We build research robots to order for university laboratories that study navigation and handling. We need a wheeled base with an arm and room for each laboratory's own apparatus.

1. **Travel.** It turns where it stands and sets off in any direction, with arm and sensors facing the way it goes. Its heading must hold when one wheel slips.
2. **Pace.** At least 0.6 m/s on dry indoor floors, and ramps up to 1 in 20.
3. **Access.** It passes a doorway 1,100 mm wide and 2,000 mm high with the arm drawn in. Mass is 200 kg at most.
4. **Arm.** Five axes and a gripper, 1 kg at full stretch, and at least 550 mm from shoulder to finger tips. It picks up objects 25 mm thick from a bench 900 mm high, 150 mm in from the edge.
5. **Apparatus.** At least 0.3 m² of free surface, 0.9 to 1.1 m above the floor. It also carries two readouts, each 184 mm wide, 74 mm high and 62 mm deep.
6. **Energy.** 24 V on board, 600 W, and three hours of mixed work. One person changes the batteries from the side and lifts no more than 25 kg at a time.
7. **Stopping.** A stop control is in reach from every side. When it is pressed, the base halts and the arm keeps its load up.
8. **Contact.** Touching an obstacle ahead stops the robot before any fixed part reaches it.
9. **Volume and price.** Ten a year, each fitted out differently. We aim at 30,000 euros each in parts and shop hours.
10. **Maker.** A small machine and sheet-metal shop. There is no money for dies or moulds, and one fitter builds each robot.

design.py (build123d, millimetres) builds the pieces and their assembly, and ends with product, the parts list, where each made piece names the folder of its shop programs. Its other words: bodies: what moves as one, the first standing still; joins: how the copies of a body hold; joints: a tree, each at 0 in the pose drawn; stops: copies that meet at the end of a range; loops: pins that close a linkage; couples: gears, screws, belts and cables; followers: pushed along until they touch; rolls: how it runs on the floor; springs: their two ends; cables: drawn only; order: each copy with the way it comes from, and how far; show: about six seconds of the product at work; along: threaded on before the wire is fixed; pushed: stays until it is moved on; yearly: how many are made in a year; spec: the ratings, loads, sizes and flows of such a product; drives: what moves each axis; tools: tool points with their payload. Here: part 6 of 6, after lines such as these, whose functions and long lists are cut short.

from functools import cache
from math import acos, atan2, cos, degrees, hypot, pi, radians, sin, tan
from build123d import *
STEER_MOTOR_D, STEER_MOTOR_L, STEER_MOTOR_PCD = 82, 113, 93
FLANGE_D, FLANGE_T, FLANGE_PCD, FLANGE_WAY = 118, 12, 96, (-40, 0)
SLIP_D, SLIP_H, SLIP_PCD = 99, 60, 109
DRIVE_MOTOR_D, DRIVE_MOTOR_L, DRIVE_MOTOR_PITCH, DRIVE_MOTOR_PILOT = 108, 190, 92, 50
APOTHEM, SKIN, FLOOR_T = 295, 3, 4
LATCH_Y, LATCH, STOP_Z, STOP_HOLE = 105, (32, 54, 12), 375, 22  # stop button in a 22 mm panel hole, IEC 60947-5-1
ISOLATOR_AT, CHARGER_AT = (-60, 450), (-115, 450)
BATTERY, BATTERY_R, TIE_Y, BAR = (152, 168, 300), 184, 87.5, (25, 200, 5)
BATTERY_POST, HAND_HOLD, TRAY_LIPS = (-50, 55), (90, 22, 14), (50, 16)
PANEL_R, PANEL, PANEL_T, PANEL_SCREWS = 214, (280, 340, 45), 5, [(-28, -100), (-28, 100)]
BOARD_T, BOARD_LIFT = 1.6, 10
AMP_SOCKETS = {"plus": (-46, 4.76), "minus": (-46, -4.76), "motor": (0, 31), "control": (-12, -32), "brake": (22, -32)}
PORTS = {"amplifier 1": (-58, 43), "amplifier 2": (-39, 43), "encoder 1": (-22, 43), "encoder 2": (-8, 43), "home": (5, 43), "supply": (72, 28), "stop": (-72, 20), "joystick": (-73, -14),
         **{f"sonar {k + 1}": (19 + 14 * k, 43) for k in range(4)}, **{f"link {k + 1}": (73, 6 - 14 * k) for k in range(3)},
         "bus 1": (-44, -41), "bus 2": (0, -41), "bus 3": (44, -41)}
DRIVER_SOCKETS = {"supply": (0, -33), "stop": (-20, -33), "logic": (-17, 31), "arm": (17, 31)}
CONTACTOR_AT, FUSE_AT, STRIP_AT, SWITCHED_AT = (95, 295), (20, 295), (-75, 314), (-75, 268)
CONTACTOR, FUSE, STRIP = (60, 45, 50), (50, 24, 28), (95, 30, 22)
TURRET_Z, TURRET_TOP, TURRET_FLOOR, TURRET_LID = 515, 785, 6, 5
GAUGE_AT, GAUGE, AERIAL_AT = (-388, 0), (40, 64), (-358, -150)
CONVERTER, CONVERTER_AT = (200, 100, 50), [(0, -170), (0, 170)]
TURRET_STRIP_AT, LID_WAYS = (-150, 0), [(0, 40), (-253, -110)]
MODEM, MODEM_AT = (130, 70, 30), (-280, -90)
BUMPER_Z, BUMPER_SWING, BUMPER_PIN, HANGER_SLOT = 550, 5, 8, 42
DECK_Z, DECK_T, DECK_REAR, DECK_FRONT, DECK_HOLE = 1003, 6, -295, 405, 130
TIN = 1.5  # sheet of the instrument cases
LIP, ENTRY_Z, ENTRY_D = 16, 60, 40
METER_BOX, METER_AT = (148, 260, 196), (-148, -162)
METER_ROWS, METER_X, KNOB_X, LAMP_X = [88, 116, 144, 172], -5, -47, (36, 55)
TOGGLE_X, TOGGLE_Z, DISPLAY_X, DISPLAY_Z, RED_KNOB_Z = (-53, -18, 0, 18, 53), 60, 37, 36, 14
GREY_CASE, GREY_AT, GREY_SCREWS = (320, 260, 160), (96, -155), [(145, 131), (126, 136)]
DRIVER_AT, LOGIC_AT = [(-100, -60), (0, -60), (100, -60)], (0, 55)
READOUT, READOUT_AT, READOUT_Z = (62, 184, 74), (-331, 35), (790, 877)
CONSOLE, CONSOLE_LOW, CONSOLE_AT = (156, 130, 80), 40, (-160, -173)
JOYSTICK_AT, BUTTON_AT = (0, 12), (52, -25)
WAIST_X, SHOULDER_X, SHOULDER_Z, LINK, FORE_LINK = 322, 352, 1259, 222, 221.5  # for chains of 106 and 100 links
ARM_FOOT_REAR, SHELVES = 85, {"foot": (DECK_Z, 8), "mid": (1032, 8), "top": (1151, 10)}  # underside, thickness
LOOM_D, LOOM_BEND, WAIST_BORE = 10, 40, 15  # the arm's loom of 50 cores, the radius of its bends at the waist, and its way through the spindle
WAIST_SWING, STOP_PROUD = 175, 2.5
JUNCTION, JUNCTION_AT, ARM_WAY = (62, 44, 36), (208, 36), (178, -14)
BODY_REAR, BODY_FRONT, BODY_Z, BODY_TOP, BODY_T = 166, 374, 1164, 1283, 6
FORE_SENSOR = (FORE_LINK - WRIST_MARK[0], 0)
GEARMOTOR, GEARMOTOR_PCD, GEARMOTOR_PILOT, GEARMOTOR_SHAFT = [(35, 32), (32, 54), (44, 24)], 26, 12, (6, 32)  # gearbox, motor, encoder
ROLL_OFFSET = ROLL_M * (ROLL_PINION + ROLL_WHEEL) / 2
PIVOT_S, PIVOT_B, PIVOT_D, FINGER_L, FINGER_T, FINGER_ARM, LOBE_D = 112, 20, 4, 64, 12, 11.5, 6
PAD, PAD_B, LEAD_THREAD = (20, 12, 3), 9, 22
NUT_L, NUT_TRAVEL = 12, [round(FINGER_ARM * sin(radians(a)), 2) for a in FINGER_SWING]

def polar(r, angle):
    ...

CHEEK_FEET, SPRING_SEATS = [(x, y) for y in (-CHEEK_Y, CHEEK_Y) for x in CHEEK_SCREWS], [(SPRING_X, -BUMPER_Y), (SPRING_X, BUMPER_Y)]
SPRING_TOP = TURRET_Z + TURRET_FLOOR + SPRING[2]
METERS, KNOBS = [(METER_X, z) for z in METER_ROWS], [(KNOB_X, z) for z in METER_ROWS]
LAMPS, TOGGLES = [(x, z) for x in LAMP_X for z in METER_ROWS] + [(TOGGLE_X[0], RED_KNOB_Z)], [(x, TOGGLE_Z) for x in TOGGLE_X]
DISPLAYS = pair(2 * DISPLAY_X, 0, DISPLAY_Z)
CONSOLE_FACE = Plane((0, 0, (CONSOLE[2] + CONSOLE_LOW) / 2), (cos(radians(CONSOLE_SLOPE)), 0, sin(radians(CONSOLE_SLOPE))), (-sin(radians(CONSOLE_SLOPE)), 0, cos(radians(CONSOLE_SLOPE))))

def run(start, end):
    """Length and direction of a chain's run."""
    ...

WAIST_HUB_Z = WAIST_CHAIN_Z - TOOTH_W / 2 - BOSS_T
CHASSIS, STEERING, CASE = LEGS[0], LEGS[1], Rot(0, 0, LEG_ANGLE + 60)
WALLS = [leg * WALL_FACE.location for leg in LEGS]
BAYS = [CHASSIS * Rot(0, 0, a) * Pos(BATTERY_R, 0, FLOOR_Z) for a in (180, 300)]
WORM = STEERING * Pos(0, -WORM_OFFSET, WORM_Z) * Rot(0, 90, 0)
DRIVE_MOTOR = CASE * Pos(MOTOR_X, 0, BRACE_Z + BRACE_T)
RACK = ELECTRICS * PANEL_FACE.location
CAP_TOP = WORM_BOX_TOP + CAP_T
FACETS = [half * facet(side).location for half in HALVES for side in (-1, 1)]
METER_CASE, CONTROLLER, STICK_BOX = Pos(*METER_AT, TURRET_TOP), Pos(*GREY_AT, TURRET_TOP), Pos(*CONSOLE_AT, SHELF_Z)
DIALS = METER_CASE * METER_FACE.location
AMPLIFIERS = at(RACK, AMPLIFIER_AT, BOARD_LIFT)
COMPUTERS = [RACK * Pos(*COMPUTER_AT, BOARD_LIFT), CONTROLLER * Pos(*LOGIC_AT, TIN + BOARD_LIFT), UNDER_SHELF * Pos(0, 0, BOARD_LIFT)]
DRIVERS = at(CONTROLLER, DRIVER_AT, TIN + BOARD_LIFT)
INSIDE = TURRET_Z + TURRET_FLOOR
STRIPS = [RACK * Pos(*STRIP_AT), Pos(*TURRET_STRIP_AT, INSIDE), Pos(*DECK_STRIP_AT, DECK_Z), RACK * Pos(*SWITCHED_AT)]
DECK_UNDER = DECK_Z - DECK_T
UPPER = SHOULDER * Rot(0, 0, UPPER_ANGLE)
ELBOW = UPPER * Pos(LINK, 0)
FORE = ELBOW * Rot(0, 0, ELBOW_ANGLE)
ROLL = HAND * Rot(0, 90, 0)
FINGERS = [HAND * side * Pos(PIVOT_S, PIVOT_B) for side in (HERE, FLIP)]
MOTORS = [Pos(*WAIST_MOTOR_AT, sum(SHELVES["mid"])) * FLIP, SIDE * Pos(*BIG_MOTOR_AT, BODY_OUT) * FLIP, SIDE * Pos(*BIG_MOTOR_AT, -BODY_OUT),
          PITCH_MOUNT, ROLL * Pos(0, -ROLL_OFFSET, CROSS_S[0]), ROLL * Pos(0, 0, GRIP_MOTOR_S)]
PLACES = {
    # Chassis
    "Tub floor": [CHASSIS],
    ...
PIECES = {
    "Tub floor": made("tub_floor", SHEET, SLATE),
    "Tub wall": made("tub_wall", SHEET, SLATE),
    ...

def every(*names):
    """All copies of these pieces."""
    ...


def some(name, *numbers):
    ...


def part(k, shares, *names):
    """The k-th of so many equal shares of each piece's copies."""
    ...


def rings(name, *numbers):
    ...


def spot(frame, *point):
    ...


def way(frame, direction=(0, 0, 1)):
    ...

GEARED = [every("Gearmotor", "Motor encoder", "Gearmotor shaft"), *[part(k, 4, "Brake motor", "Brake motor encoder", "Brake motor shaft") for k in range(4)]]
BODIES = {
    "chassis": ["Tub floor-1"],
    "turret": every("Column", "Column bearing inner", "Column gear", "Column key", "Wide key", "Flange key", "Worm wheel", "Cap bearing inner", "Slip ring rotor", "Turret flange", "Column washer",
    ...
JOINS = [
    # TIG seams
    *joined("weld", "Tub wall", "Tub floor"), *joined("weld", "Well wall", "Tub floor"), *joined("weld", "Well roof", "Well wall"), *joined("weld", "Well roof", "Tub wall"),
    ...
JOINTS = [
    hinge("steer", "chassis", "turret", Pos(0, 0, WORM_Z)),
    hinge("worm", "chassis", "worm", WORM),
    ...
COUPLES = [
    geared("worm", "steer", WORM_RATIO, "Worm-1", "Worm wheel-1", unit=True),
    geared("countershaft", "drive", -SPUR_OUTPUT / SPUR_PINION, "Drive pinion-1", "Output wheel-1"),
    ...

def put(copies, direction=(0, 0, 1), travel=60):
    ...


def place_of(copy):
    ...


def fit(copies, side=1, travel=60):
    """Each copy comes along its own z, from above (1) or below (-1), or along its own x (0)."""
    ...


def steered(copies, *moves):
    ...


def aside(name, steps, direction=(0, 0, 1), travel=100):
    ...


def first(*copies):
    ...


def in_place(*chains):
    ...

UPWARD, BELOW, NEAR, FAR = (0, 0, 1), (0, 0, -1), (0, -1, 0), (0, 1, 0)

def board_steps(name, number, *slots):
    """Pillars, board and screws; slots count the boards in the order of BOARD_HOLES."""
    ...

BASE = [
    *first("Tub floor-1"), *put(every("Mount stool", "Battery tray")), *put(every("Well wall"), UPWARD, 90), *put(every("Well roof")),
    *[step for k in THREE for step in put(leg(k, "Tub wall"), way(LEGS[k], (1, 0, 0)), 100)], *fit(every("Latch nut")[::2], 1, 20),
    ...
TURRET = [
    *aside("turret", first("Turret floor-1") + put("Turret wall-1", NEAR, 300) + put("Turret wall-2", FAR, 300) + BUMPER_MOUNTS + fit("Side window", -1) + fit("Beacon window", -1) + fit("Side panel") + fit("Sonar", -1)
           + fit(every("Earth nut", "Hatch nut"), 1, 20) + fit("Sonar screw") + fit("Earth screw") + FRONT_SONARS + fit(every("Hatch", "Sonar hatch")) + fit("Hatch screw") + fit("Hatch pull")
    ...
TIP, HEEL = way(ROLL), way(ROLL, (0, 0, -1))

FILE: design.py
WRIST = [
    *first("Gripper motor-1", "Gripper encoder-1", "Gripper motor shaft-1"), *put("Lead screw-1", TIP), *put("Roll spindle-1", TIP, 100), *fit(every("Motor screw")[8:], 1, 90),
    *aside("rear cross plate", first("Cross plate-1") + put(rings("Roll bearing", 1), HEEL) + fit(["Home sensor-5"]) + put(GEARED[4], HEEL)
           + fit(every("Motor screw")[4:8]) + put("Roll pinion-1", TIP) + fit(["Roll set screw-1"]), TIP, 200),
    *put("Roll wheel-1", TIP, 90), *fit(["Dog screw-2"]),
    *aside("front cross plate", first("Cross plate-2") + put(rings("Roll bearing", 2), TIP), TIP), *put("Palm-1", TIP), *fit(["Dog screw-3"]), *put("Finger nut-1", TIP), *fit("Screw collar"), *fit("Collar screw"),
    *[step for k in (0, 1) for step in aside(f"finger {k + 1}", first(f"Finger-{k + 1}") + fit([f"Finger pad-{k + 1}"]), way(FINGERS[k], (0, 1, 0)), 60)], *put(every("Finger pin"), NEAR),
    *aside("near wrist plate", first("Wrist plate-1") + put("Trunnion-1", NEAR) + fit(some("Trunnion screw", 1, 2, 3)), NEAR),
    *aside("far wrist plate", first("Wrist plate-2") + put("Trunnion-2", FAR) + put("Wrist sprocket-1", FAR) + fit(every("Trunnion screw")[3:]), FAR), *fit("Wrist screw"),
]


def idler_steps(k):
    return aside(f"idler {k + 1}", first(f"Idler hub-{k + 1}") + put(f"Link sprocket-{2 * k + 3}", FAR) + put(f"Link sprocket-{2 * k + 4}", NEAR) + fit(part(k, 2, "Idler screw")), FAR)


FOREARM = [
    *first("Elbow shaft-1"), *put("Pinned hub-3", NEAR), *fit(["Hub pin-3"]), *put("Link sprocket-2", FAR, 90), *fit(some("Hub screw", 4, 5, 6), 1, 90),
    *aside("near forearm plate", first("Forearm plate-1") + fit(["Forearm bush-1"]), NEAR), *fit(some("Hub screw", 10, 11, 12)),
    *put(every("Forearm spacer"), FAR, 90), *fit(some("Forearm screw", 1, 2)), *put("Idler sleeve-2", FAR, 90), *idler_steps(1), *aside("wrist", WRIST, FAR), *in_place("Wrist chain-1"),
    *aside("far forearm plate", first("Forearm plate-2") + fit(some("Forearm bush", 2, 3)) + fit(["Home sensor-4"]) + fit("Wrist chain guide") + fit(["Forearm screw-5"]), FAR),
    *fit(some("Forearm screw", 3, 4)), *fit(some("Shaft end washer", 5, 6)), *fit(some("Shaft end screw", 5, 6)),
]
UPPER_ARM = [
    *first("Upper arm plate-1"), *fit(["Upper arm bush-1"]), *put("Shoulder hub-1", NEAR), *fit(some("Shoulder hub screw", 1, 2, 3)),
    *put(every("Upper arm spacer", "Elbow chain guide"), FAR), *fit(some("Upper arm screw", 1, 2, 5)), *put("Large sprocket-1", NEAR), *fit(some("Shoulder hub screw", 4, 5, 6)),
    *aside("shoulder shaft", first("Shoulder shaft-1") + put("Pinned hub-1", NEAR) + fit(["Hub pin-1"]) + put("Link sprocket-1", FAR, 120) + fit(some("Hub screw", 1, 2, 3), 1, 120), FAR, 140),
    *put("Idler sleeve-1", FAR, 120), *idler_steps(0), *put("Idler ring-1", FAR), *aside("forearm", FOREARM, FAR, 140), *in_place("Elbow chain-1", "Relay chain-1"),
    *aside("far upper arm plate", first("Upper arm plate-2") + fit(some("Upper arm bush", 2, 3)) + fit("Relay chain guide") + fit(["Upper arm screw-6"]), FAR), *fit(some("Upper arm screw", 3, 4)),
    *aside("elbow sprocket", first("Pinned hub-2") + put("Large sprocket-2", NEAR) + fit(some("Hub screw", 7, 8, 9)), FAR), *fit(["Hub pin-2"], 1, 120),
    *put("Shaft end washer-3", NEAR), *put("Shaft end washer-4", FAR), *fit(some("Shaft end screw", 3, 4)),
]


def motor_steps(n, screws):
    """A gearmotor goes on its plate, and its sprocket on its shaft."""
    motor = MOTORS[n - 1]
    return (put(GEARED[n - 1], way(motor, (0, 0, -1))) + fit(screws)
            + put(f"Motor sprocket-{n}", way(motor)) + fit([f"Sprocket set screw-{n}"], 1, 20))


ARM = [
    *first("Motor shelf-1"), *put(rings("Lower waist bearing"), BELOW), *motor_steps(1, every("Motor screw")[:4]),
    *aside("pedestal top", first("Pedestal top-1") + put(rings("Upper waist bearing")) + fit(["Home sensor-1"]) + put("Waist stop-1")),
    *aside("body floor", first("Body floor-1") + put("Waist stop-2", BELOW) + put("Waist spindle-1", UPWARD, 180) + fit(every("Waist screw")[3:]), UPWARD, 180),
    *aside("waist hub", first("Waist hub-1") + put("Waist sprocket-1") + fit(every("Waist screw")[:3]), BELOW), *fit(["Dog screw-1"]), *in_place("Waist chain-1"),
    *put("Arm foot-1", BELOW), *put("Pedestal front-1", (1, 0, 0)), *put("Pedestal side-1", NEAR), *put("Pedestal side-2", FAR), *fit("Pedestal screw"), *fit("Front screw"),
    *put("Junction box-1", (-1, 0, 0), 160), *fit(every("Base screw")[8:10], 1, 30), *put("Body back-1", UPWARD, 130),
    *aside("far body side", first("Far body side-1") + fit(["Body bush-2", "Home sensor-3"]) + motor_steps(3, part(1, 3, "Body motor screw")) + fit("Pitch motor post") + fit(part(1, 2, "Post screw"))
           + fit("Pitch motor plate") + fit(part(0, 2, "Post screw")) + motor_steps(4, part(2, 3, "Body motor screw")), FAR),
    *fit(part(1, 2, "Body screw")), *aside("upper arm", UPPER_ARM, NEAR, 160), *in_place("Motor chain-2", "Pitch chain-1"),
    *aside("near body side", first("Body side-1") + fit(["Body bush-1", "Home sensor-2"]) + motor_steps(2, part(0, 3, "Body motor screw")), NEAR),
    *fit(part(0, 2, "Body screw")), *in_place("Motor chain-1"), *put("Shaft end washer-1", NEAR), *put("Shaft end washer-2", FAR), *fit(some("Shaft end screw", 1, 2)),
]
DECKS = [
    *fit(every("Under nut")[:4], 1, 280),
    *aside("deck", first("Main deck-1") + fit("Deck bush") + fit("Deck stop button") + fit("Deck button nut") + aside("arm", ARM) + fit("Arm bolt") + fit(["Terminal strip-3"]) + fit(every("Base screw")[6:8]) + put(every("Short post")) + fit(every("Under nut")[4:], -1), UPWARD, 280),
    *fit("Deck washer", 1, 260), *fit("Deck nut", 1, 260), *fit("Post sleeve", 1, 260),
    *aside("shelf", first("Shelf-1") + put("Console pan-1")
           + aside("console top", first("Console top-1") + fit(every("Case nut")[10:], 1, 10) + fit(every("Joystick", "Console button")) + steered(["Button nut-4"], (way(PLACES["Button nut"][3]), 32), (FAR, 120)) + steered(["Button nut-5"], (way(PLACES["Button nut"][4]), 32), (NEAR, 120))) + fit("Console screw") + board_steps("Computer board", (3,), 4)),
    *fit("Shelf washer"), *fit("Shelf nut"),
]


def wire(d, colour, *route):
    """A cable through these points; a body's name holds for the points after it."""
    stops = []
    for entry in route:
        if isinstance(entry, str):
            body = entry
        else:
            stops.append((body, Vector(entry)))
    points = [stops[0][1], *(p for _, p in stops), stops[-1][1]]
    ways = [((p - a).normalized() if p != a else b - p) + ((b - p).normalized() if p != b else p - a) for a, p, b in zip(points, points[1:], points[2:])]
    return {"d": d, "finish": f"{colour} plastic", "through": [[name, [round(v, 1) for v in p], [round(v, 3) for v in w.normalized()]] for (name, p), w in zip(stops, ways)]}


def through(frame, *points):
    return [spot(frame, *p) for p in points]


def lead(frame, x, y, z, rise=20):
    """A cable's end on a terminal, and the point over it."""
    return through(frame, (x, y, z), (x, y, z + rise))


def plug(board, socket, rise=16):
    return lead(board, *socket, BOARD_T + 6, rise)


def power(board, socket):
    """A heavy lead's end on an amplifier's screw terminal."""
    return lead(board, *AMP_SOCKETS[socket], BOARD_T + 19, 12)


def post(bay, side):
    return lead(BAYS[bay], BATTERY_POST[0], side * BATTERY_POST[1], SKIN + BATTERY[2] + 16, 14)


def stud(unit, size, x, y=0, rise=20):
    return lead(unit, x, y, size[2], rise)


def bend(start, end, rise, r=LOOM_BEND, angle=90, steps=6):
    """Points along a cable's bend, which leaves start upward (rise 1) or downward (-1) and turns toward end, as seen from above."""
    toward = Vector(end[0] - start[0], end[1] - start[1]).normalized()
    return [Vector(start) + toward * (r - x) + Vector(0, 0, rise * z) for x, z in (polar(r, angle * k / steps) for k in range(steps + 1))]


def fan(index, count, pitch):
    return (index - (count - 1) / 2) * pitch


RELAY, FUSE_BOX, BASE_STRIP, TURRET_STRIP, DECK_STRIP, SWITCHED_STRIP = RACK * Pos(*CONTACTOR_AT), RACK * Pos(*FUSE_AT), *STRIPS
STEER_AMP, DRIVE_AMP = AMPLIFIERS
BASE_COMPUTER, ARM_COMPUTER, SHELF_COMPUTER = COMPUTERS
STOP_ENDS = [through(wall, (0, STOP_Z, -42), (0, STOP_Z + 12, -62), (0, STOP_Z + 60, -66)) for wall in WALLS]
SUPPLIES = [Pos(*c, INSIDE) for c in CONVERTER_AT]
RADIO = Pos(*MODEM_AT, INSIDE)
ARM_SOCKET = Pos(*JUNCTION_AT, sum(SHELVES["foot"]))
ENCODER_END = -sum(length for _, length in GEARMOTOR)


def slip_ring(angle):
    return through(CASE * Rot(0, 0, angle), (SLIP_D / 2 + 30, 0, CAP_TOP + 52), (SLIP_D / 2, 0, CAP_TOP + 40))


def over_panel(x):
    """From the back of the electronics panel over its top edge."""
    return through(RACK, (x, PANEL[1] + 12, -34), (x, PANEL[1] + 15, -2), (x, PANEL[1] + 10, 30))


def round_panel(side, y):
    """From the front of the electronics panel round one of its edges."""
    return through(RACK, *[(side * (PANEL[0] / 2 + x), y, z) for x, z in ((-12, 46), (12, 22), (12, -22))])


def coil(end):
    """A terminal of the contactor's coil."""
    return stud(RELAY, CONTACTOR, 14 * end, -17, 8)


def behind(point, deep, dz):
    """A terminal on the back of the isolator or the charging socket."""
    return through(WALLS[1], (point[0], point[1] + dz, -deep), (point[0], point[1] + dz, -deep - 24))


def into_case(case, size, x, z=0):
    """Through the entry in an instrument case's back, from outside."""
    return through(case, (x, size[1] / 2 + 22, ENTRY_Z + z), (x, size[1] / 2 - 18, ENTRY_Z + z))


def through_lid(k, dx, dy):
    x, y = LID_WAYS[k]
    return [(x + dx, y + dy, TURRET_TOP - 30), (x + dx, y + dy, TURRET_TOP + 15)]


def through_deck(x, y):
    return [(x, y, DECK_UNDER - 25), (x, y, DECK_Z + 12)]


def deck_stop(k, x):
    """A terminal of a stop button on the deck, and the point under it."""
    return through(PLACES["Deck stop button"][k], (x, 0, -42), (x, 0, -64))


def encoder(n, rise=20):
    return through(place_of(GEARED[n - 1][1] if n <= len(GEARED) else "Gripper encoder-1"), (0, 0, ENCODER_END - rise), (0, 0, ENCODER_END))


def sensor(n):
    return lead(PLACES["Home sensor"][n - 1], 0, 0, 10, 12)[::-1]


RED, BLACK, GREY, DARK, WHITE, YELLOW, ORANGE = "#b8252a", "black", "#9d98a8", "#6f6a72", "#eadfe6", "#d9a520", "#c8601c"
BASE_CABLES = [
    # Batteries in series, main fuse, isolator, contactor and both strips: 10 mm2
    wire(7, RED, "chassis", *post(0, 1), spot(CASE, -140, 0, 482), *post(1, -1)[::-1]),
    wire(7, RED, "chassis", *post(0, -1), spot(CASE, 70, 110, 484), *over_panel(28), *stud(FUSE_BOX, FUSE, 8)[::-1]),
    wire(7, BLACK, "chassis", *post(1, 1), spot(CASE, 60, -140, 484), *over_panel(-112), *stud(BASE_STRIP, STRIP, -30)[::-1]),
    wire(7, RED, "chassis", *behind(ISOLATOR_AT, 42, 5), spot(CASE, 150, 110, 474), *over_panel(12), *stud(FUSE_BOX, FUSE, -8)[::-1]),
    wire(7, RED, "chassis", *behind(ISOLATOR_AT, 42, -5), spot(CASE, 160, 138, 462), *over_panel(108), spot(RACK, 106, 328, 58), *stud(RELAY, CONTACTOR, 10, 6, 10)[::-1]),
    wire(5, RED, "chassis", *stud(RELAY, CONTACTOR, 10, 14, 10), *through(RACK, (60, 328, 60), (-10, 328, 56)), *stud(BASE_STRIP, STRIP, 30, 8, 14)[::-1]),
    wire(7, RED, "chassis", *stud(RELAY, CONTACTOR, -10, 6, 10), *through(RACK, (50, 274, 58), (-10, 268, 48)), *stud(SWITCHED_STRIP, STRIP, 30, 0, 14)[::-1]),
    # Charging socket: by a 15 A way of the strip to the main fuse, ahead of the isolator
    wire(4, RED, "chassis", *stud(FUSE_BOX, FUSE, -8, -7, 12), spot(RACK, -18, 294, 42), *stud(BASE_STRIP, STRIP, 30, -8, 14)[::-1]),
    *[wire(4, colour, "chassis", *behind(CHARGER_AT, 30, dz), *through(RACK, (149, 340 + dz, 8), (128, 352 + dz, 44), (0, 346 + dz, 56)), *stud(BASE_STRIP, STRIP, x, 8, 24)[::-1])
      for colour, dz, x in ((RED, -4, 22), (BLACK, 4, -22))],
    # The amplifiers, each by its own fuse behind the contactor
    wire(5, RED, "chassis", *stud(SWITCHED_STRIP, STRIP, 20, -8), spot(RACK, -15, 236, 50), *power(STEER_AMP, "plus")[::-1]),
    wire(5, RED, "chassis", *stud(SWITCHED_STRIP, STRIP, -20, -8), spot(RACK, -108, 232, 52), *power(DRIVE_AMP, "plus")[::-1]),
    wire(5, BLACK, "chassis", *stud(BASE_STRIP, STRIP, -22, -8), *through(RACK, (-70, 270, 58), (-10, 205, 56)), *power(STEER_AMP, "minus")[::-1]),
    wire(5, BLACK, "chassis", *stud(BASE_STRIP, STRIP, -30, -9), *through(RACK, (-126, 270, 54), (-128, 205, 54)), *power(DRIVE_AMP, "minus")[::-1]),
    # Motors, brake, encoders and the steering's home sensor
    wire(8, BLACK, "chassis", *power(DRIVE_AMP, "motor"), spot(RACK, -95, 240, 60), *round_panel(-1, 240), *through(DRIVE_MOTOR, (6, -90, 170), (0, -DRIVE_MOTOR_D / 2, 170))),
    wire(4, BLACK, "chassis", *plug(DRIVE_AMP, AMP_SOCKETS["brake"]), spot(RACK, -85, 176, 52), *round_panel(-1, 186), *through(DRIVE_MOTOR, (10, -120, 150), (0, -84, 204), (0, -42, 208))),

    wire(8, BLACK, "chassis", *power(STEER_AMP, "motor"), spot(RACK, 98, 244, 56), *round_panel(1, 264), *through(WORM, (-76, -10, 230), (-62, 0, 230), (-STEER_MOTOR_D / 2, 0, 230))),
    wire(4, GREY, "chassis", *plug(BASE_COMPUTER, PORTS["encoder 1"]), spot(RACK, -70, 150, 52), *round_panel(-1, 168), *through(DRIVE_MOTOR, (-10, -126, 150), (-14, -84, 232), (0, -52, 238), (0, -27.5, 238))),
    wire(4, GREY, "chassis", *plug(BASE_COMPUTER, PORTS["encoder 2"]), *through(RACK, (60, 148, 52), (140, 170, 42)), *through(WORM, (8, -72, 262), (0, -48, 260), (0, -27.5, 260))),
    wire(2.5, BLACK, "chassis", *sensor(6)[::-1], spot(CASE, 120, -8, 476), *over_panel(-6), *through(RACK, (-6, 300, 60), (0, 200, 44)), *plug(BASE_COMPUTER, PORTS["home"])[::-1]),
    wire(4, GREY, "chassis", *plug(BASE_COMPUTER, PORTS["amplifier 1"], 12), spot(RACK, 0, 152, 42), *plug(STEER_AMP, AMP_SOCKETS["control"], 12)[::-1]),
    wire(4, GREY, "chassis", *plug(BASE_COMPUTER, PORTS["amplifier 2"], 12), spot(RACK, -60, 152, 34), *plug(DRIVE_AMP, AMP_SOCKETS["control"], 12)[::-1]),
    wire(4, BLACK, "chassis", *stud(BASE_STRIP, STRIP, 10, -8), *through(RACK, (-30, 250, 62), (40, 160, 60)), *plug(BASE_COMPUTER, PORTS["supply"])[::-1]),
    # Stop loop: from the strip through the cover's three buttons to the slip ring; back from the slip ring to the contactor's coil; from the coil's other end to the watchdog
    wire(3, YELLOW, "chassis", *stud(BASE_STRIP, STRIP, -12, 8), *over_panel(-96)[::-1], spot(CASE, 140, -160, 462), *STOP_ENDS[0][::-1]),
    wire(3, YELLOW, "chassis", *STOP_ENDS[0], *through(CHASSIS, (150, -140, 488), (-20, -170, 492)), *STOP_ENDS[2][::-1]),
    wire(3, YELLOW, "chassis", *STOP_ENDS[2], *through(CHASSIS, (-190, -60, 490), (-170, 90, 492)), *STOP_ENDS[1][::-1]),
    wire(3, YELLOW, "chassis", *STOP_ENDS[1], spot(STEERING, 150, 0, 462), *slip_ring(60)),
    wire(3, YELLOW, "chassis", *slip_ring(42)[::-1], spot(CASE, 130, 74, 478), *over_panel(90), *through(RACK, (118, 326, 60), (122, 290, 60)), *coil(1)[::-1]),
    *[wire(2, YELLOW, "chassis", *coil(end), *through(RACK, (70 + 4 * end, 240, 64), (-30 + 4 * end, 130, 60)), *plug(BASE_COMPUTER, (PORTS["stop"][0], PORTS["stop"][1] + 2.54 * end))[::-1]) for end in (1, -1)],
    # Both ends of the coil, by the slip ring, to the stop relays of the arm's boards
    wire(3, YELLOW, "chassis", *slip_ring(51)[::-1], spot(CASE, 128, 84, 482), *over_panel(98), *through(RACK, (126, 330, 64), (130, 270, 68), (82, 234, 68), (-18, 124, 66)), *plug(BASE_COMPUTER, PORTS["stop"], 22)[::-1]),
    # To the slip ring's stator: the turret's supply, the arm's switched supply, and data
    wire(7, BLACK, "chassis", *stud(BASE_STRIP, STRIP, -2, 8), *over_panel(-77)[::-1], spot(CASE, 130, -64, 476), *slip_ring(-30)),
    wire(4, RED, "chassis", *stud(SWITCHED_STRIP, STRIP, 10, 8), spot(RACK, -62, 314, 56), *over_panel(-60)[::-1], spot(CASE, 130, -38, 476), *slip_ring(-12)),
    wire(4, GREY, "chassis", *plug(BASE_COMPUTER, PORTS["link 1"]), *through(RACK, (58, 150, 62), (44, 250, 64), (52, 310, 46)), *over_panel(54)[::-1], spot(CASE, 130, 50, 474), *slip_ring(25)),
]
# From the slip ring's rotor up into the turret: supply, data, switched supply, the stop loop out and back, and the coil's two ends
ROTOR = [[(-31 + x / 2, y, CAP_TOP + SLIP_H + 8), *[(FLANGE_WAY[0] + x, y, z) for z in (TURRET_Z - 24, TURRET_Z - 12, INSIDE + 4, INSIDE + 18)]]
         for x, y in ((0, -3.2), (-4.2, 1.8), (4.2, 1.8), (-1.1, 5.2), (1.1, 5.2), (-0.3, 2.2))]
# Each bumper sensor's three cores
SWITCH_IN, SWITCH_OUT, SWITCH_MINUS = ([through(switch, (*polar(3, angle), -30), (*polar(5, angle), -60)) for switch in PLACES["Bumper sensor"]] for angle in (90, 330, 210))
CONSOLE_TOP = STICK_BOX * CONSOLE_FACE.location


def from_console(control, y):
    """A lead of the console, down to the underside of the deck."""
    return [*through(CONSOLE_TOP, (*control, -30), (control[0] + 5, control[1] * 0.7, -40)), *through(STICK_BOX, (CONSOLE[0] / 2 - 10, y, 30), (CONSOLE[0] / 2 + 14, y, 26)),
            (-10 + y, -150, 1189), (33 + y, -110, 1125), (53 + y, -80, 1072), *through_deck(52 + y, -16)[::-1]]


def from_shelf(k):
    """One of the shelf computer's three serial links, down to the underside of the deck."""
    return [*plug(SHELF_COMPUTER, PORTS[f"link {k + 1}"], 10), (-60, -140, 1180 + 3 * k), (-24 + 4 * k, -128, 1174), (3 + 7 * k, -100, 1113), (20 + 9 * k, -58, 1058), *through_deck(30 + 6 * k, -26)[::-1]]


def to_dials(k, x, z, deep):
    """From behind the meter case to a switch's terminal on its panel."""
    return [(-90, 30 + 3 * k, 846), *into_case(METER_CASE, METER_BOX, fan(k, 4, 5)), *through(DIALS, (x, z + 6, -deep - 60), (x, z, -deep - 20), (x, z, -deep))]


TURRET_CABLES = [
    wire(7, BLACK, "turret", *ROTOR[0], (-85, -4, 590), *stud(TURRET_STRIP, STRIP, 30, rise=24)[::-1]),
    wire(4, RED, "turret", *ROTOR[2], (-50, -60, 600), *stud(SUPPLIES[0], CONVERTER, -70, 20)[::-1]),
    # Stop loop: slip ring, the meter panel's knob, the console's button, the deck's near and far button, the near and the far bumper sensor, slip ring
    wire(2, YELLOW, "turret", *ROTOR[3], (-30, 36, 680), *through_lid(0, -19, 2), *to_dials(0, -3, RED_KNOB_Z, 22)),
    wire(2, RED, "turret", *from_console(BUTTON_AT, -2.5), (20, 14, 900), *to_dials(1, 3, RED_KNOB_Z, 22)),
    wire(2, BLACK, "turret", *from_console((BUTTON_AT[0], BUTTON_AT[1] + 5), 0), (70, -60, 966), (270, -120, 962), (305, -160, 944), *deck_stop(0, -5)[::-1]),
    wire(2, YELLOW, "turret", *deck_stop(0, 5), (345, -90, 945), (345, 90, 945), *deck_stop(1, 5)[::-1]),
    wire(2, BLACK, "turret", *deck_stop(1, -5), (180, 110, 920), (40, 60, 880), *through_lid(0, 4, 2)[::-1], (140, -50, 660), *SWITCH_IN[0][::-1]),
    wire(2, YELLOW, "turret", *SWITCH_OUT[0], (286, 0, 636), *SWITCH_IN[1][::-1]),
    wire(2, YELLOW, "turret", *SWITCH_OUT[1], (120, 50, 620), (-20, 20, 590), *ROTOR[4][::-1]),
    *[wire(2, YELLOW, "turret", *switch, (130, 60 * side, 680), *through_lid(0, -10 + 2 * side, 2), *to_dials(2 + k, TOGGLE_X[0] + 4 * side, TOGGLE_Z, TIN + 15))
      for k, (side, switch) in enumerate(((-1, SWITCH_IN[0]), (1, SWITCH_OUT[1])))],
    # Converters, drivers and the arm's computer
    *[wire(d, BLACK, "turret", *stud(TURRET_STRIP, STRIP, 14, 8 * side, 30), (-112, 90 * side, 610), *stud(unit, CONVERTER, -70)[::-1]) for d, side, unit in zip((4, 6), (-1, 1), SUPPLIES)],  # the near one's minus; both poles of the far one
    wire(6, RED, "turret", *stud(SUPPLIES[0], CONVERTER, 70), (40, -30, 690), *through_lid(0, 10, -12), *into_case(CONTROLLER, GREY_CASE, 0, -11), spot(CONTROLLER, 0, -40, 62), *plug(DRIVERS[1], DRIVER_SOCKETS["supply"])[::-1]),
    *[wire(4, RED, "turret", *plug(DRIVERS[1], DRIVER_SOCKETS["supply"], 12), spot(CONTROLLER, DRIVER_AT[k][0] / 2, -96, 52), *plug(DRIVERS[k], DRIVER_SOCKETS["supply"], 12)[::-1]) for k in (0, 2)],
    wire(4, RED, "turret", *stud(SUPPLIES[1], CONVERTER, 70), (30, 70, 700), *through_lid(0, 16, 4), *into_case(CONTROLLER, GREY_CASE, 9, -8), *plug(ARM_COMPUTER, PORTS["supply"])[::-1]),
    *[wire(2, GREY, "turret", *plug(ARM_COMPUTER, PORTS[port], 12), spot(CONTROLLER, DRIVER_AT[k][0] * 0.6 - 10, -8, 46), *plug(DRIVERS[k], DRIVER_SOCKETS["logic"], 12)[::-1])
      for k, port in enumerate(("bus 1", "bus 2", "bus 3"))],
    wire(3, YELLOW, "turret", *ROTOR[5], (-14, 20, 670), *through_lid(0, -2, -18), *into_case(CONTROLLER, GREY_CASE, -13, -1), *through(CONTROLLER, (-30, 20, 76), (-24, -70, 66)), *plug(DRIVERS[1], DRIVER_SOCKETS["stop"])[::-1]),
    *[wire(3, YELLOW, "turret", *plug(DRIVERS[1], DRIVER_SOCKETS["stop"], 12), spot(CONTROLLER, DRIVER_AT[k][0] / 2 - 20, -108, 56), *plug(DRIVERS[k], DRIVER_SOCKETS["stop"], 12)[::-1]) for k in (0, 2)],
    # The bumper sensors' minus, sonars, radio and gauge
    *[wire(2, BLACK, "turret", *switch, (120, 70 * side, 640), (-90, 24 * side, 600), *stud(TURRET_STRIP, STRIP, 2, 8 * side, 26)[::-1]) for side, switch in zip((-1, 1), SWITCH_MINUS)],
    *[wire(3, GREY, "turret", *through(sonar, (0, 0, -30), (0, 0, -70)), (spot(sonar)[0] * 0.3, spot(sonar)[1] * 0.3 + 30, 715), *through_lid(0, fan(k, 4, 5) - 4, 16), (fan(k, 4, 5) - 20, 40, 900),
           *through_deck(fan(k, 4, 4) - 36, 24), (-84 + fan(k, 4, 4), 30, 1046), (-132 + fan(k, 4, 4), 4, 1068), (-157 + fan(k, 4, 5), -50, 1114),
           *plug(SHELF_COMPUTER, PORTS[f"sonar {k + 1}"], 20)[::-1]) for k, sonar in enumerate(FACETS[1:3] + PLACES["Front sonar"])],
    *[wire(3, GREY, "turret", *through(sonar, (0, 0, -30), (0, 0, -70)), (spot(sonar)[0] * 0.3, spot(sonar)[1] * 0.3 + 30, 715), *through_lid(0, 9 + 4 * k, 15 - 3 * k),
           *into_case(CONTROLLER, GREY_CASE, 2 + 4 * k, 10), *plug(ARM_COMPUTER, PORTS[f"sonar {k + 1}"], 20)[::-1]) for k, sonar in enumerate(FACETS[::3])],
    wire(3, BLACK, "turret", (*AERIAL_AT, TURRET_TOP - 9), (*AERIAL_AT, TURRET_TOP - 30), (-335, -120, 660), *stud(RADIO, MODEM, -40)[::-1]),
    wire(4, RED, "turret", *stud(SUPPLIES[1], CONVERTER, -20), (-180, 60, 630), *stud(RADIO, MODEM, 40, 16)[::-1]),
    wire(4, BLACK, "turret", *stud(TURRET_STRIP, STRIP, -30, rise=30), (-330, 0, 680), (*GAUGE_AT, TURRET_TOP - 50), (*GAUGE_AT, TURRET_TOP - 22)),
    # Meter panel and readouts: the white bundle
    wire(6, BLACK, "turret", *stud(TURRET_STRIP, STRIP, -14, -8, 30), (-230, -80, 680), *through_lid(1, 12, 10), (-234, -30, 825), (-200, 4, 832), *into_case(METER_CASE, METER_BOX, 0, -10), *through(DIALS, (METER_X - 10, METER_ROWS[0] - 4, -80), (METER_X - 10, METER_ROWS[0] - 4, -45))),
    *[wire(3, WHITE, "turret", *stud(SUPPLIES[1], CONVERTER, 50 - 6 * k), (-120, 20, 700 + 4 * k), *through_lid(1, fan(k, 4, 5), -14), *loop, (-236, -60, 880 + 6 * k), (-205, 2, 858 + 4 * k),
           *into_case(METER_CASE, METER_BOX, fan(k, 4, 5), 8), *through(DIALS, (METER_X, z, -80), (METER_X, z, -45)))
      for k, (z, loop) in enumerate(zip(METER_ROWS, ([(-300, -170, 812), (-318, -212, 826), (-272, -232, 824), (-244, -200, 850)], [(-316, -160, 842), (-312, -195, 895), (-298, -212, 936), (-262, -200, 950)],
                                                     [(-305, -175, 830), (-300, -228, 896), (-270, -230, 856), (-240, -190, 835)], [(-285, -190, 815), (-250, -272, 815), (-248, -274, 880), (-238, -215, 915)])))],
    *[wire(3, WHITE, "turret", *stud(SUPPLIES[1], CONVERTER, 20 - 6 * k), (-140, 10, 690 - 5 * k), *through_lid(1, -14, -4 + 5 * k), *loop,
           (READOUT_AT[0] + 56, -30, z + 30), (READOUT_AT[0] + READOUT[0] / 2, -20, z + 30))
      for k, (z, loop) in enumerate(zip(READOUT_Z, ([(-296, -165, 850), (-290, -215, 915), (-262, -205, 880), (-272, -110, 835)], [(-310, -150, 826), (-322, -185, 872), (-285, -225, 925), (-280, -130, 915)])))],
    *[wire(2, WHITE, "turret", *through(DIALS, (x, z, -deep), (x, z, -deep - 25)), *through(DIALS, (METER_X, METER_ROWS[0] + 4, -72), (METER_X, METER_ROWS[0] + 4, -45)))
      for (x, z), deep in [(q, 35) for q in DISPLAYS] + [(q, TIN + 15) for q in TOGGLES[2:]]],
    *[wire(1.2, colour, "turret", *through(DIALS, (x + dx, z, -deep), (x + dx, z + 2 * dx, -48), (x / 2, row + 2 * dx, -68), (METER_X + x / 4, row + 2 * dx, -45)))
      for (x, z), deep in [(q, 25) for q in KNOBS] + [(q, TIN + 5) for q in LAMPS] for row in [max(z, METER_ROWS[0])] for colour, dx in ((WHITE, -1.25), (BLACK, 1.25))],
    # Deck strip, shelf board and console
    wire(3, ORANGE, "turret", *stud(SUPPLIES[1], CONVERTER, 4), (-150, 0, 678), *through_lid(1, 4, 2), (-280, -170, 900), (-317, -236, 972), (-322, -238, 1017), (-290, -226, 1033), (-236, -190, 1024), (-190, 20, 1050), *stud(DECK_STRIP, STRIP, -30, -8, 14)[::-1]),
    wire(3, RED, "turret", *stud(TURRET_STRIP, STRIP, -22, 8, 30), (-225, -60, 670), *through_lid(1, 10, -4), (-270, -150, 905), (-308, -222, 975), (-310, -228, 1014), (-262, -220, 1026), (-215, -120, 1020), (-176, 20, 1042), *stud(DECK_STRIP, STRIP, -22, -8, 12)[::-1]),
    *[wire(2, colour, "turret", *stud(DECK_STRIP, STRIP, -32 + 7 * k, 8, 16), (-150 + 9 * k, 76, 1066 - 4 * k), *stud(DECK_STRIP, STRIP, 2 + 6 * k, 0, 16)[::-1]) for k, colour in enumerate((YELLOW, ORANGE, YELLOW))],
    wire(3, "#cdb08c", "turret", *stud(DECK_STRIP, STRIP, -34, 0, 12), (-222, 60, 1083), (-250, 56, 1135), (-282, 30, 1180), (-250, -50, 1176), *plug(SHELF_COMPUTER, PORTS["supply"], 12)[::-1]),
    wire(3, DARK, "turret", *from_shelf(0), (10, 16, 900), *through_lid(0, -12, -10)[::-1], (-20, 30, 680), *ROTOR[1][::-1]),
    wire(3, DARK, "turret", *from_shelf(1), (70, 14, 905), *into_case(CONTROLLER, GREY_CASE, -9, -8), *plug(ARM_COMPUTER, PORTS["link 1"])[::-1]),
    wire(3, DARK, "turret", *from_shelf(2), (22, 14, 900), *through_lid(0, -2, -8)[::-1], (-130, -40, 660), *stud(RADIO, MODEM, 40, -16)[::-1]),
    wire(2, WHITE, "turret", *from_console(JOYSTICK_AT, 2.5), (76, 24, 900), *into_case(CONTROLLER, GREY_CASE, 12, 2.5), *plug(ARM_COMPUTER, PORTS["joystick"])[::-1]),
    # The second toggle, which is held to back, on the arm computer's spare home socket
    wire(2, GREY, "turret", *to_dials(4, *TOGGLES[1], TIN + 15)[::-1], (0, 75, 850), *into_case(CONTROLLER, GREY_CASE, -14, 6), *plug(ARM_COMPUTER, PORTS["home"])[::-1]),
    # The radio's second aerial is a wire
    wire(2.5, "white", "turret", *stud(RADIO, MODEM, -20), (-280, -100, 680), *through_lid(1, -12, 8), (-246, -40, 840), (-190, 14, 900), (-90, 24, 945), *through_deck(-44, 10), (-90, 14, 1044),
         (-146, -10, 1074), (-172, -70, 1122), (-200, -270, 1180), (-192, -306, 1200), (-186, -307, 1222), (-102, -307, 1366)),
    # Flat cables from the arm's drivers to its junction block
    *[wire(3, "#c9b4c0", "turret", *plug(DRIVERS[k], DRIVER_SOCKETS["arm"]), spot(CONTROLLER, fan(k, 3, 30), 40, 70), *into_case(CONTROLLER, GREY_CASE, fan(k, 3, 4) - 4, 3)[::-1], (70 + 4 * k, 44, 900),
           *through_deck(44, 22 + 4 * k), (90, 26 + 4 * k, 1030), (150, 30 + 4 * k, 1020), spot(ARM_SOCKET, 10 - JUNCTION[0] / 2, fan(k, 3, 6), 14)) for k in range(3)],
]
HARNESS = (WAIST_X - 22, 0, 1222)  # where the arm's loom parts, in the body
LOOM_PLUGS, LOOM_LOOP_Z = stud(ARM_SOCKET, JUNCTION, 0, 12, 8), DECK_UNDER - 7
ELBOW_BEND = 16  # the radius on which the hand's leads pass the elbow's sleeve


def round_elbow(z):
    """Round the outside of the folded elbow, between its sprockets, so that a lead is long enough for the joint's whole range."""
    points = through(ELBOW, *[(*polar(ELBOW_BEND, angle), z) for angle in range(-105, 90, 45)])
    return [*points[:2], "forearm", *points[2:]]


def out_of_body(n):
    """Through the body's back, and along the motor to its encoder."""
    _, end, z = encoder(n)[1]
    side = 1 if end > 0 else -1
    return ["body", HARNESS, *[(BODY_REAR + x, side * y, z) for x, y in ((40, 2), (4, 4), (-8, 24), (-8, 68), (24, 122), (31, abs(end) + 16))], *encoder(n)]


ARM_CABLES = [
    wire(4, GREY, "turret", *stud(ARM_SOCKET, JUNCTION, 10), (232, 32, 1110), *through(MOTORS[0], (-40, 0, ENCODER_END + 12), (-22, 0, ENCODER_END + 12))),
    wire(2.5, BLACK, "turret", *stud(ARM_SOCKET, JUNCTION, 10, -10), (250, -25, 1100), *sensor(1)),
    # The loom's cores lie loose in a braided sleeve and take the waist's twist along the spindle. Their crimp contacts are threaded down through spindle and bushes,
    # and then latched into the two 25-way plugs
    wire(LOOM_D, GREY, "turret", LOOM_PLUGS[0], *bend(LOOM_PLUGS[1], ARM_WAY, 1, run(LOOM_PLUGS[1], ARM_WAY)[0] / 2, 180, 12), (*ARM_WAY, DECK_Z + 40), (*ARM_WAY, DECK_Z),
         *bend((*ARM_WAY, LOOM_LOOP_Z), (WAIST_X, 0), -1), *bend((WAIST_X, 0, LOOM_LOOP_Z), ARM_WAY, -1)[::-1], (WAIST_X, 0, DECK_Z), (WAIST_X, 0, WAIST_HUB_Z),
         "body", (WAIST_X, 0, BODY_Z + 10), *bend((WAIST_X, 0, BODY_Z + 22), HARNESS, 1, angle=45, steps=3), HARNESS),
    *[wire(4, GREY, *out_of_body(n)) for n in (2, 3, 4)],
    *[wire(2.5, BLACK, "body", HARNESS, (300, side * 12, 1196), (294, side * 34, 1186), (288, side * 58, 1199), (288, side * 82, 1199), (298, side * 96, 1235), *sensor(n)) for n, side in ((2, -1), (3, 1))],
    *[wire(d, "#d8c8c4", "body", HARNESS, (SHOULDER_X - 30, -z, SHOULDER_Z - 6), "upper arm", *through(UPPER, (22, 22, z), (90, 12, z), (125, 10, z)), *round_elbow(z), *through(FORE, (72, 50, z), (103, 77, z), (134, 72, z)), *end)
      for d, z, end in ((3, 4, [*through(FORE, (163, 44, 28), (178, 0, 30)), "wrist", *through(ROLL, (-34, -10, -42), (-34, -ROLL_OFFSET, -94)), *encoder(5, 14)]),
                        (3, 8, [*through(FORE, (160, 44, 32), (174, 0, 33)), "wrist", *through(ROLL, (-33, 14, -46), (-28, 10, -92)), "hand", *encoder(6, 16)]),
                        (2, 12, [*through(FORE, (166, 46, 20), (190, 32, 14)), "wrist", spot(ROLL, -4, 36, 6), *sensor(5)]),
                        (2, 0, [*through(FORE, (166, 52, -20), (186, 34, -54), (FORE_SENSOR[0] - 4, 16, -66)), *sensor(4)]))],
]

product = {
    "name": "Synchro-drive research robot with a chain-driven arm",
    "yearly": 10,
    "pieces": PIECES,
    "bodies": BODIES,
    "joins": JOINS,
    "joints": JOINTS,
    "couples": COUPLES,
    # Each foot's bevel pair is a differential: the pinion's teeth push the axle on by 16 : 28 of the foot shaft's turn less the foot's.
    "followers": [{"joint": f"wheel {n}", "between": [f"Axle gear-{n}", f"Foot pinion-{n}"], "pushed": True} for n in (1, 2, 3)],
    # Two springs hold the bumper forward with 2.4 N m against its weight's 1; 5 N on the rod swings the flags off the sensors
    "springs": [{"copy": f"Bumper spring-{k + 1}", "from": ["turret", [x, y, INSIDE]], "to": ["bumper", [x, y, SPRING_TOP]]} for k, (x, y) in enumerate(SPRING_SEATS)],
    "stops": [{"joint": "bumper", "at": 0, "between": ["Bumper hanger-1", "Turret floor-1"]}, {"joint": "bumper", "at": BUMPER_SWING, "between": ["Bumper hanger-1", "Bumper stop-1"]},
              *[{"joint": "waist", "at": side * WAIST_SWING, "between": ["Waist stop-2", "Waist stop-1"]} for side in (-1, 1)],
              {"joint": "grip", "at": NUT_TRAVEL[1], "between": ["Finger nut-1", "Screw collar-1"]}],
    "loops": [{"type": "slot", "between": ["finger nut", f"finger {k + 1}"], "at": spot(finger, 0, -FINGER_ARM, 0), "axis": way(finger), "along": way(finger, (0, 1, 0))} for k, finger in enumerate(FINGERS)],
    "rolls": {"along": [1, 0, 0], "wheels": [[f"wheel {n}", f"Tyre-{n}"] for n in (1, 2, 3)], "driven_by": "wheel 1"},
    "drives": [
        {"joint": "drive", "by": ["Drive motor-1", "Drive armature-1"], "rated": 12.5, "peak": 45, "speed": 740, "brake": True},  # at the 10 A that its amplifier allows for long; 17.5 at the motor's own 14 A
        {"joint": "steer", "by": ["Steering motor-1", "Steering armature-1"], "rated": 32, "peak": 80, "speed": 90},
        {"joint": "waist", "by": ["Gearmotor-1", "Gearmotor shaft-1"], "rated": 5, "peak": 10, "speed": 60},
        # The elbow's chain takes the forearm's moment back to the body, so the shoulder's motor bears the joint's moment less the elbow's: 13.5 - 7 = 6.5 N m at full reach and load
        {"joint": "shoulder", "by": ["Brake motor-1", "Brake motor shaft-1"], "rated": 10.5, "peak": 21, "speed": 40, "brake": True},
        {"joint": "elbow", "by": ["Brake motor-2", "Brake motor shaft-2"], "rated": 10, "peak": 20, "speed": 45, "brake": True, "with": "shoulder"},
        {"joint": "pitch", "by": ["Brake motor-3", "Brake motor shaft-3"], "rated": 3.2, "peak": 6.4, "speed": 45, "brake": True, "with": "elbow"},  # and with the shoulder
        {"joint": "wrist roll", "by": ["Brake motor-4", "Brake motor shaft-4"], "rated": 1.6, "peak": 3, "speed": 90, "brake": True},
        # These are the gear motor's ratings. Its bridge holds it to 0.36 of its 0.6 A, so it may stall for good: 0.36 N m, 290 N on the nut at most, and 31 N at each pad
        {"joint": "lead screw", "by": ["Gripper motor-1", "Gripper motor shaft-1"], "rated": 0.6, "peak": 1.2, "speed": 420},
    ],
    "tools": [{"on": "Palm-1", "at": spot(ROLL, 0, 0, PIVOT_S + FINGER_L - PAD[0] / 2), "payload_kg": 1}],
    # Supply: two 12 V 60 Ah batteries in series, 50 A fuse, isolator; every branch has a blade fuse in its terminal strip.
    #   24 V behind the contactor, by the switched strip: drive amplifier (30 A fuse; motor 14 A, held to 10 A for long and 33 A at peak; brake 0.5 A), steering amplifier (15 A fuse; 7 A, held to 18 A),
    #   8 mm two-core cables to the motors; and by the slip ring the near converter (10 A fuse).
    #   24 V ahead of the contactor: the base's computer (0.2 A; two encoders, the steering's home sensor), the stop loop, and by the slip ring the gauge, the meters and the far converter.
    #   12 V 15 A, near converter: two driver boards and the hand's board, two gear motors each (1.2 A, held to 2.4 A; the gripper's held to 0.36 A), and the brakes of shoulder,
    #   elbow, pitch and roll (0.2 A each), by flat cables to the junction block and on through the waist spindle; a brake's cores lie in its motor's cable.
    #   The loom through the spindle has 50 fine-stranded ETFE cores, on the block's 25-way sockets: 10 of 0.25 mm2 for five motors, and of 0.14 mm2 8 for four brakes,
    #   20 for five encoders and 12 for four home sensors. The waist's own motor, encoder and home sensor stay in the pedestal, on the 9-way socket.
    #   When the stop loop opens, a 24 V relay on each board, beside the contactor's coil, drops, whatever is left on the 12 V: the motors are taken off their bridges and shorted,
    #   and the brakes hold 15.8 N m at shoulder and elbow, 5.3 at the pitch and 3.0 at the roll, twice the load or more. The encoders keep counting; the gripper's tells when it has gripped, or is home.
    #   12 V 2 A and 5 V 5 A, far converter: the arm's computer (six encoders, five home sensors, joystick, two rear sonars), the shelf's computer (four front sonars), radio modem, readouts and displays.
    #   The shelf's computer has an RS-232 link each to the base's, the arm's and the modem. The base goes over 0.25 m/s only forward, and only while the front sonars report
    #   a metre of its lane (1 m wide) clear: slowing from 0.75 m/s takes 0.33 m. It halts 0.1 m short of what they have seen in the lane, also beside the bumper.
    #   The bumper is the last guard: from 0.25 m/s the brake closes in 20 ms (5 mm) and stops the robot in 11 mm more, within the 22.5 mm that the rod has left.
    #   Stop loop, 24 V 0.14 A, all in series: strip, three buttons on the cover, slip ring, the meter panel's knob, the console's button, the deck's two buttons, both bumper sensors, slip ring,
    #   the contactor's coil, and the watchdog's transistor on the base's computer. Optocouplers across the coil enable the amplifiers' bridges and release the brake.
    #   To back away from an obstacle, the meter panel's first toggle is held over, and bridges the bumper's sensors.
    #   The base backs only while the second toggle is held too; the arm's computer reads it and passes it on.
    #   One computer board serves in all three places; every socket has pins of its own, and some stay spare. Thin grey, black and white cables have several cores
    "cables": BASE_CABLES + TURRET_CABLES + ARM_CABLES,
    # A sleeve backs a bearing's inner ring while its shaft is pressed in. The wheels are set parallel against a straightedge before the feet's screws are drawn tight.
    # Reducer (120 g), central housing (60 g), knees and feet (30 g each) are packed with lithium EP grease NLGI 1 as they are shut. The worm's box is filled, and refilled
    # each year, through the nipple in its cap until the relief valve gives; both face a battery's door. The arm's chains are oiled, and its lead screw is greased.
    # Every screw of the running gear and the arm is set with medium threadlocker. The clinch nuts go in before painting, and each latch is a lever on the cover
    # and a keeper on the tub, drawn shut as one piece
    "order": BASE + TURRET + DECKS,
    "show": [
        {"move": {"drive": -400}, "seconds": 1.2},
        {"move": {"steer": -60, "waist": 30, "shoulder": -10, "elbow": -150, "pitch": -110}, "seconds": 2},
        {"move": {"shoulder": -40, "wrist roll": 90, "lead screw": -900}, "seconds": 1.2},
        {"move": {"lead screw": 0}, "seconds": 0.6},
        {"move": {"waist": -60, "shoulder": 20, "elbow": -90, "wrist roll": 0}, "seconds": 1.5},
    ],
    "spec": {"grams": 165000, "volts": 24, "watts": 600},
}
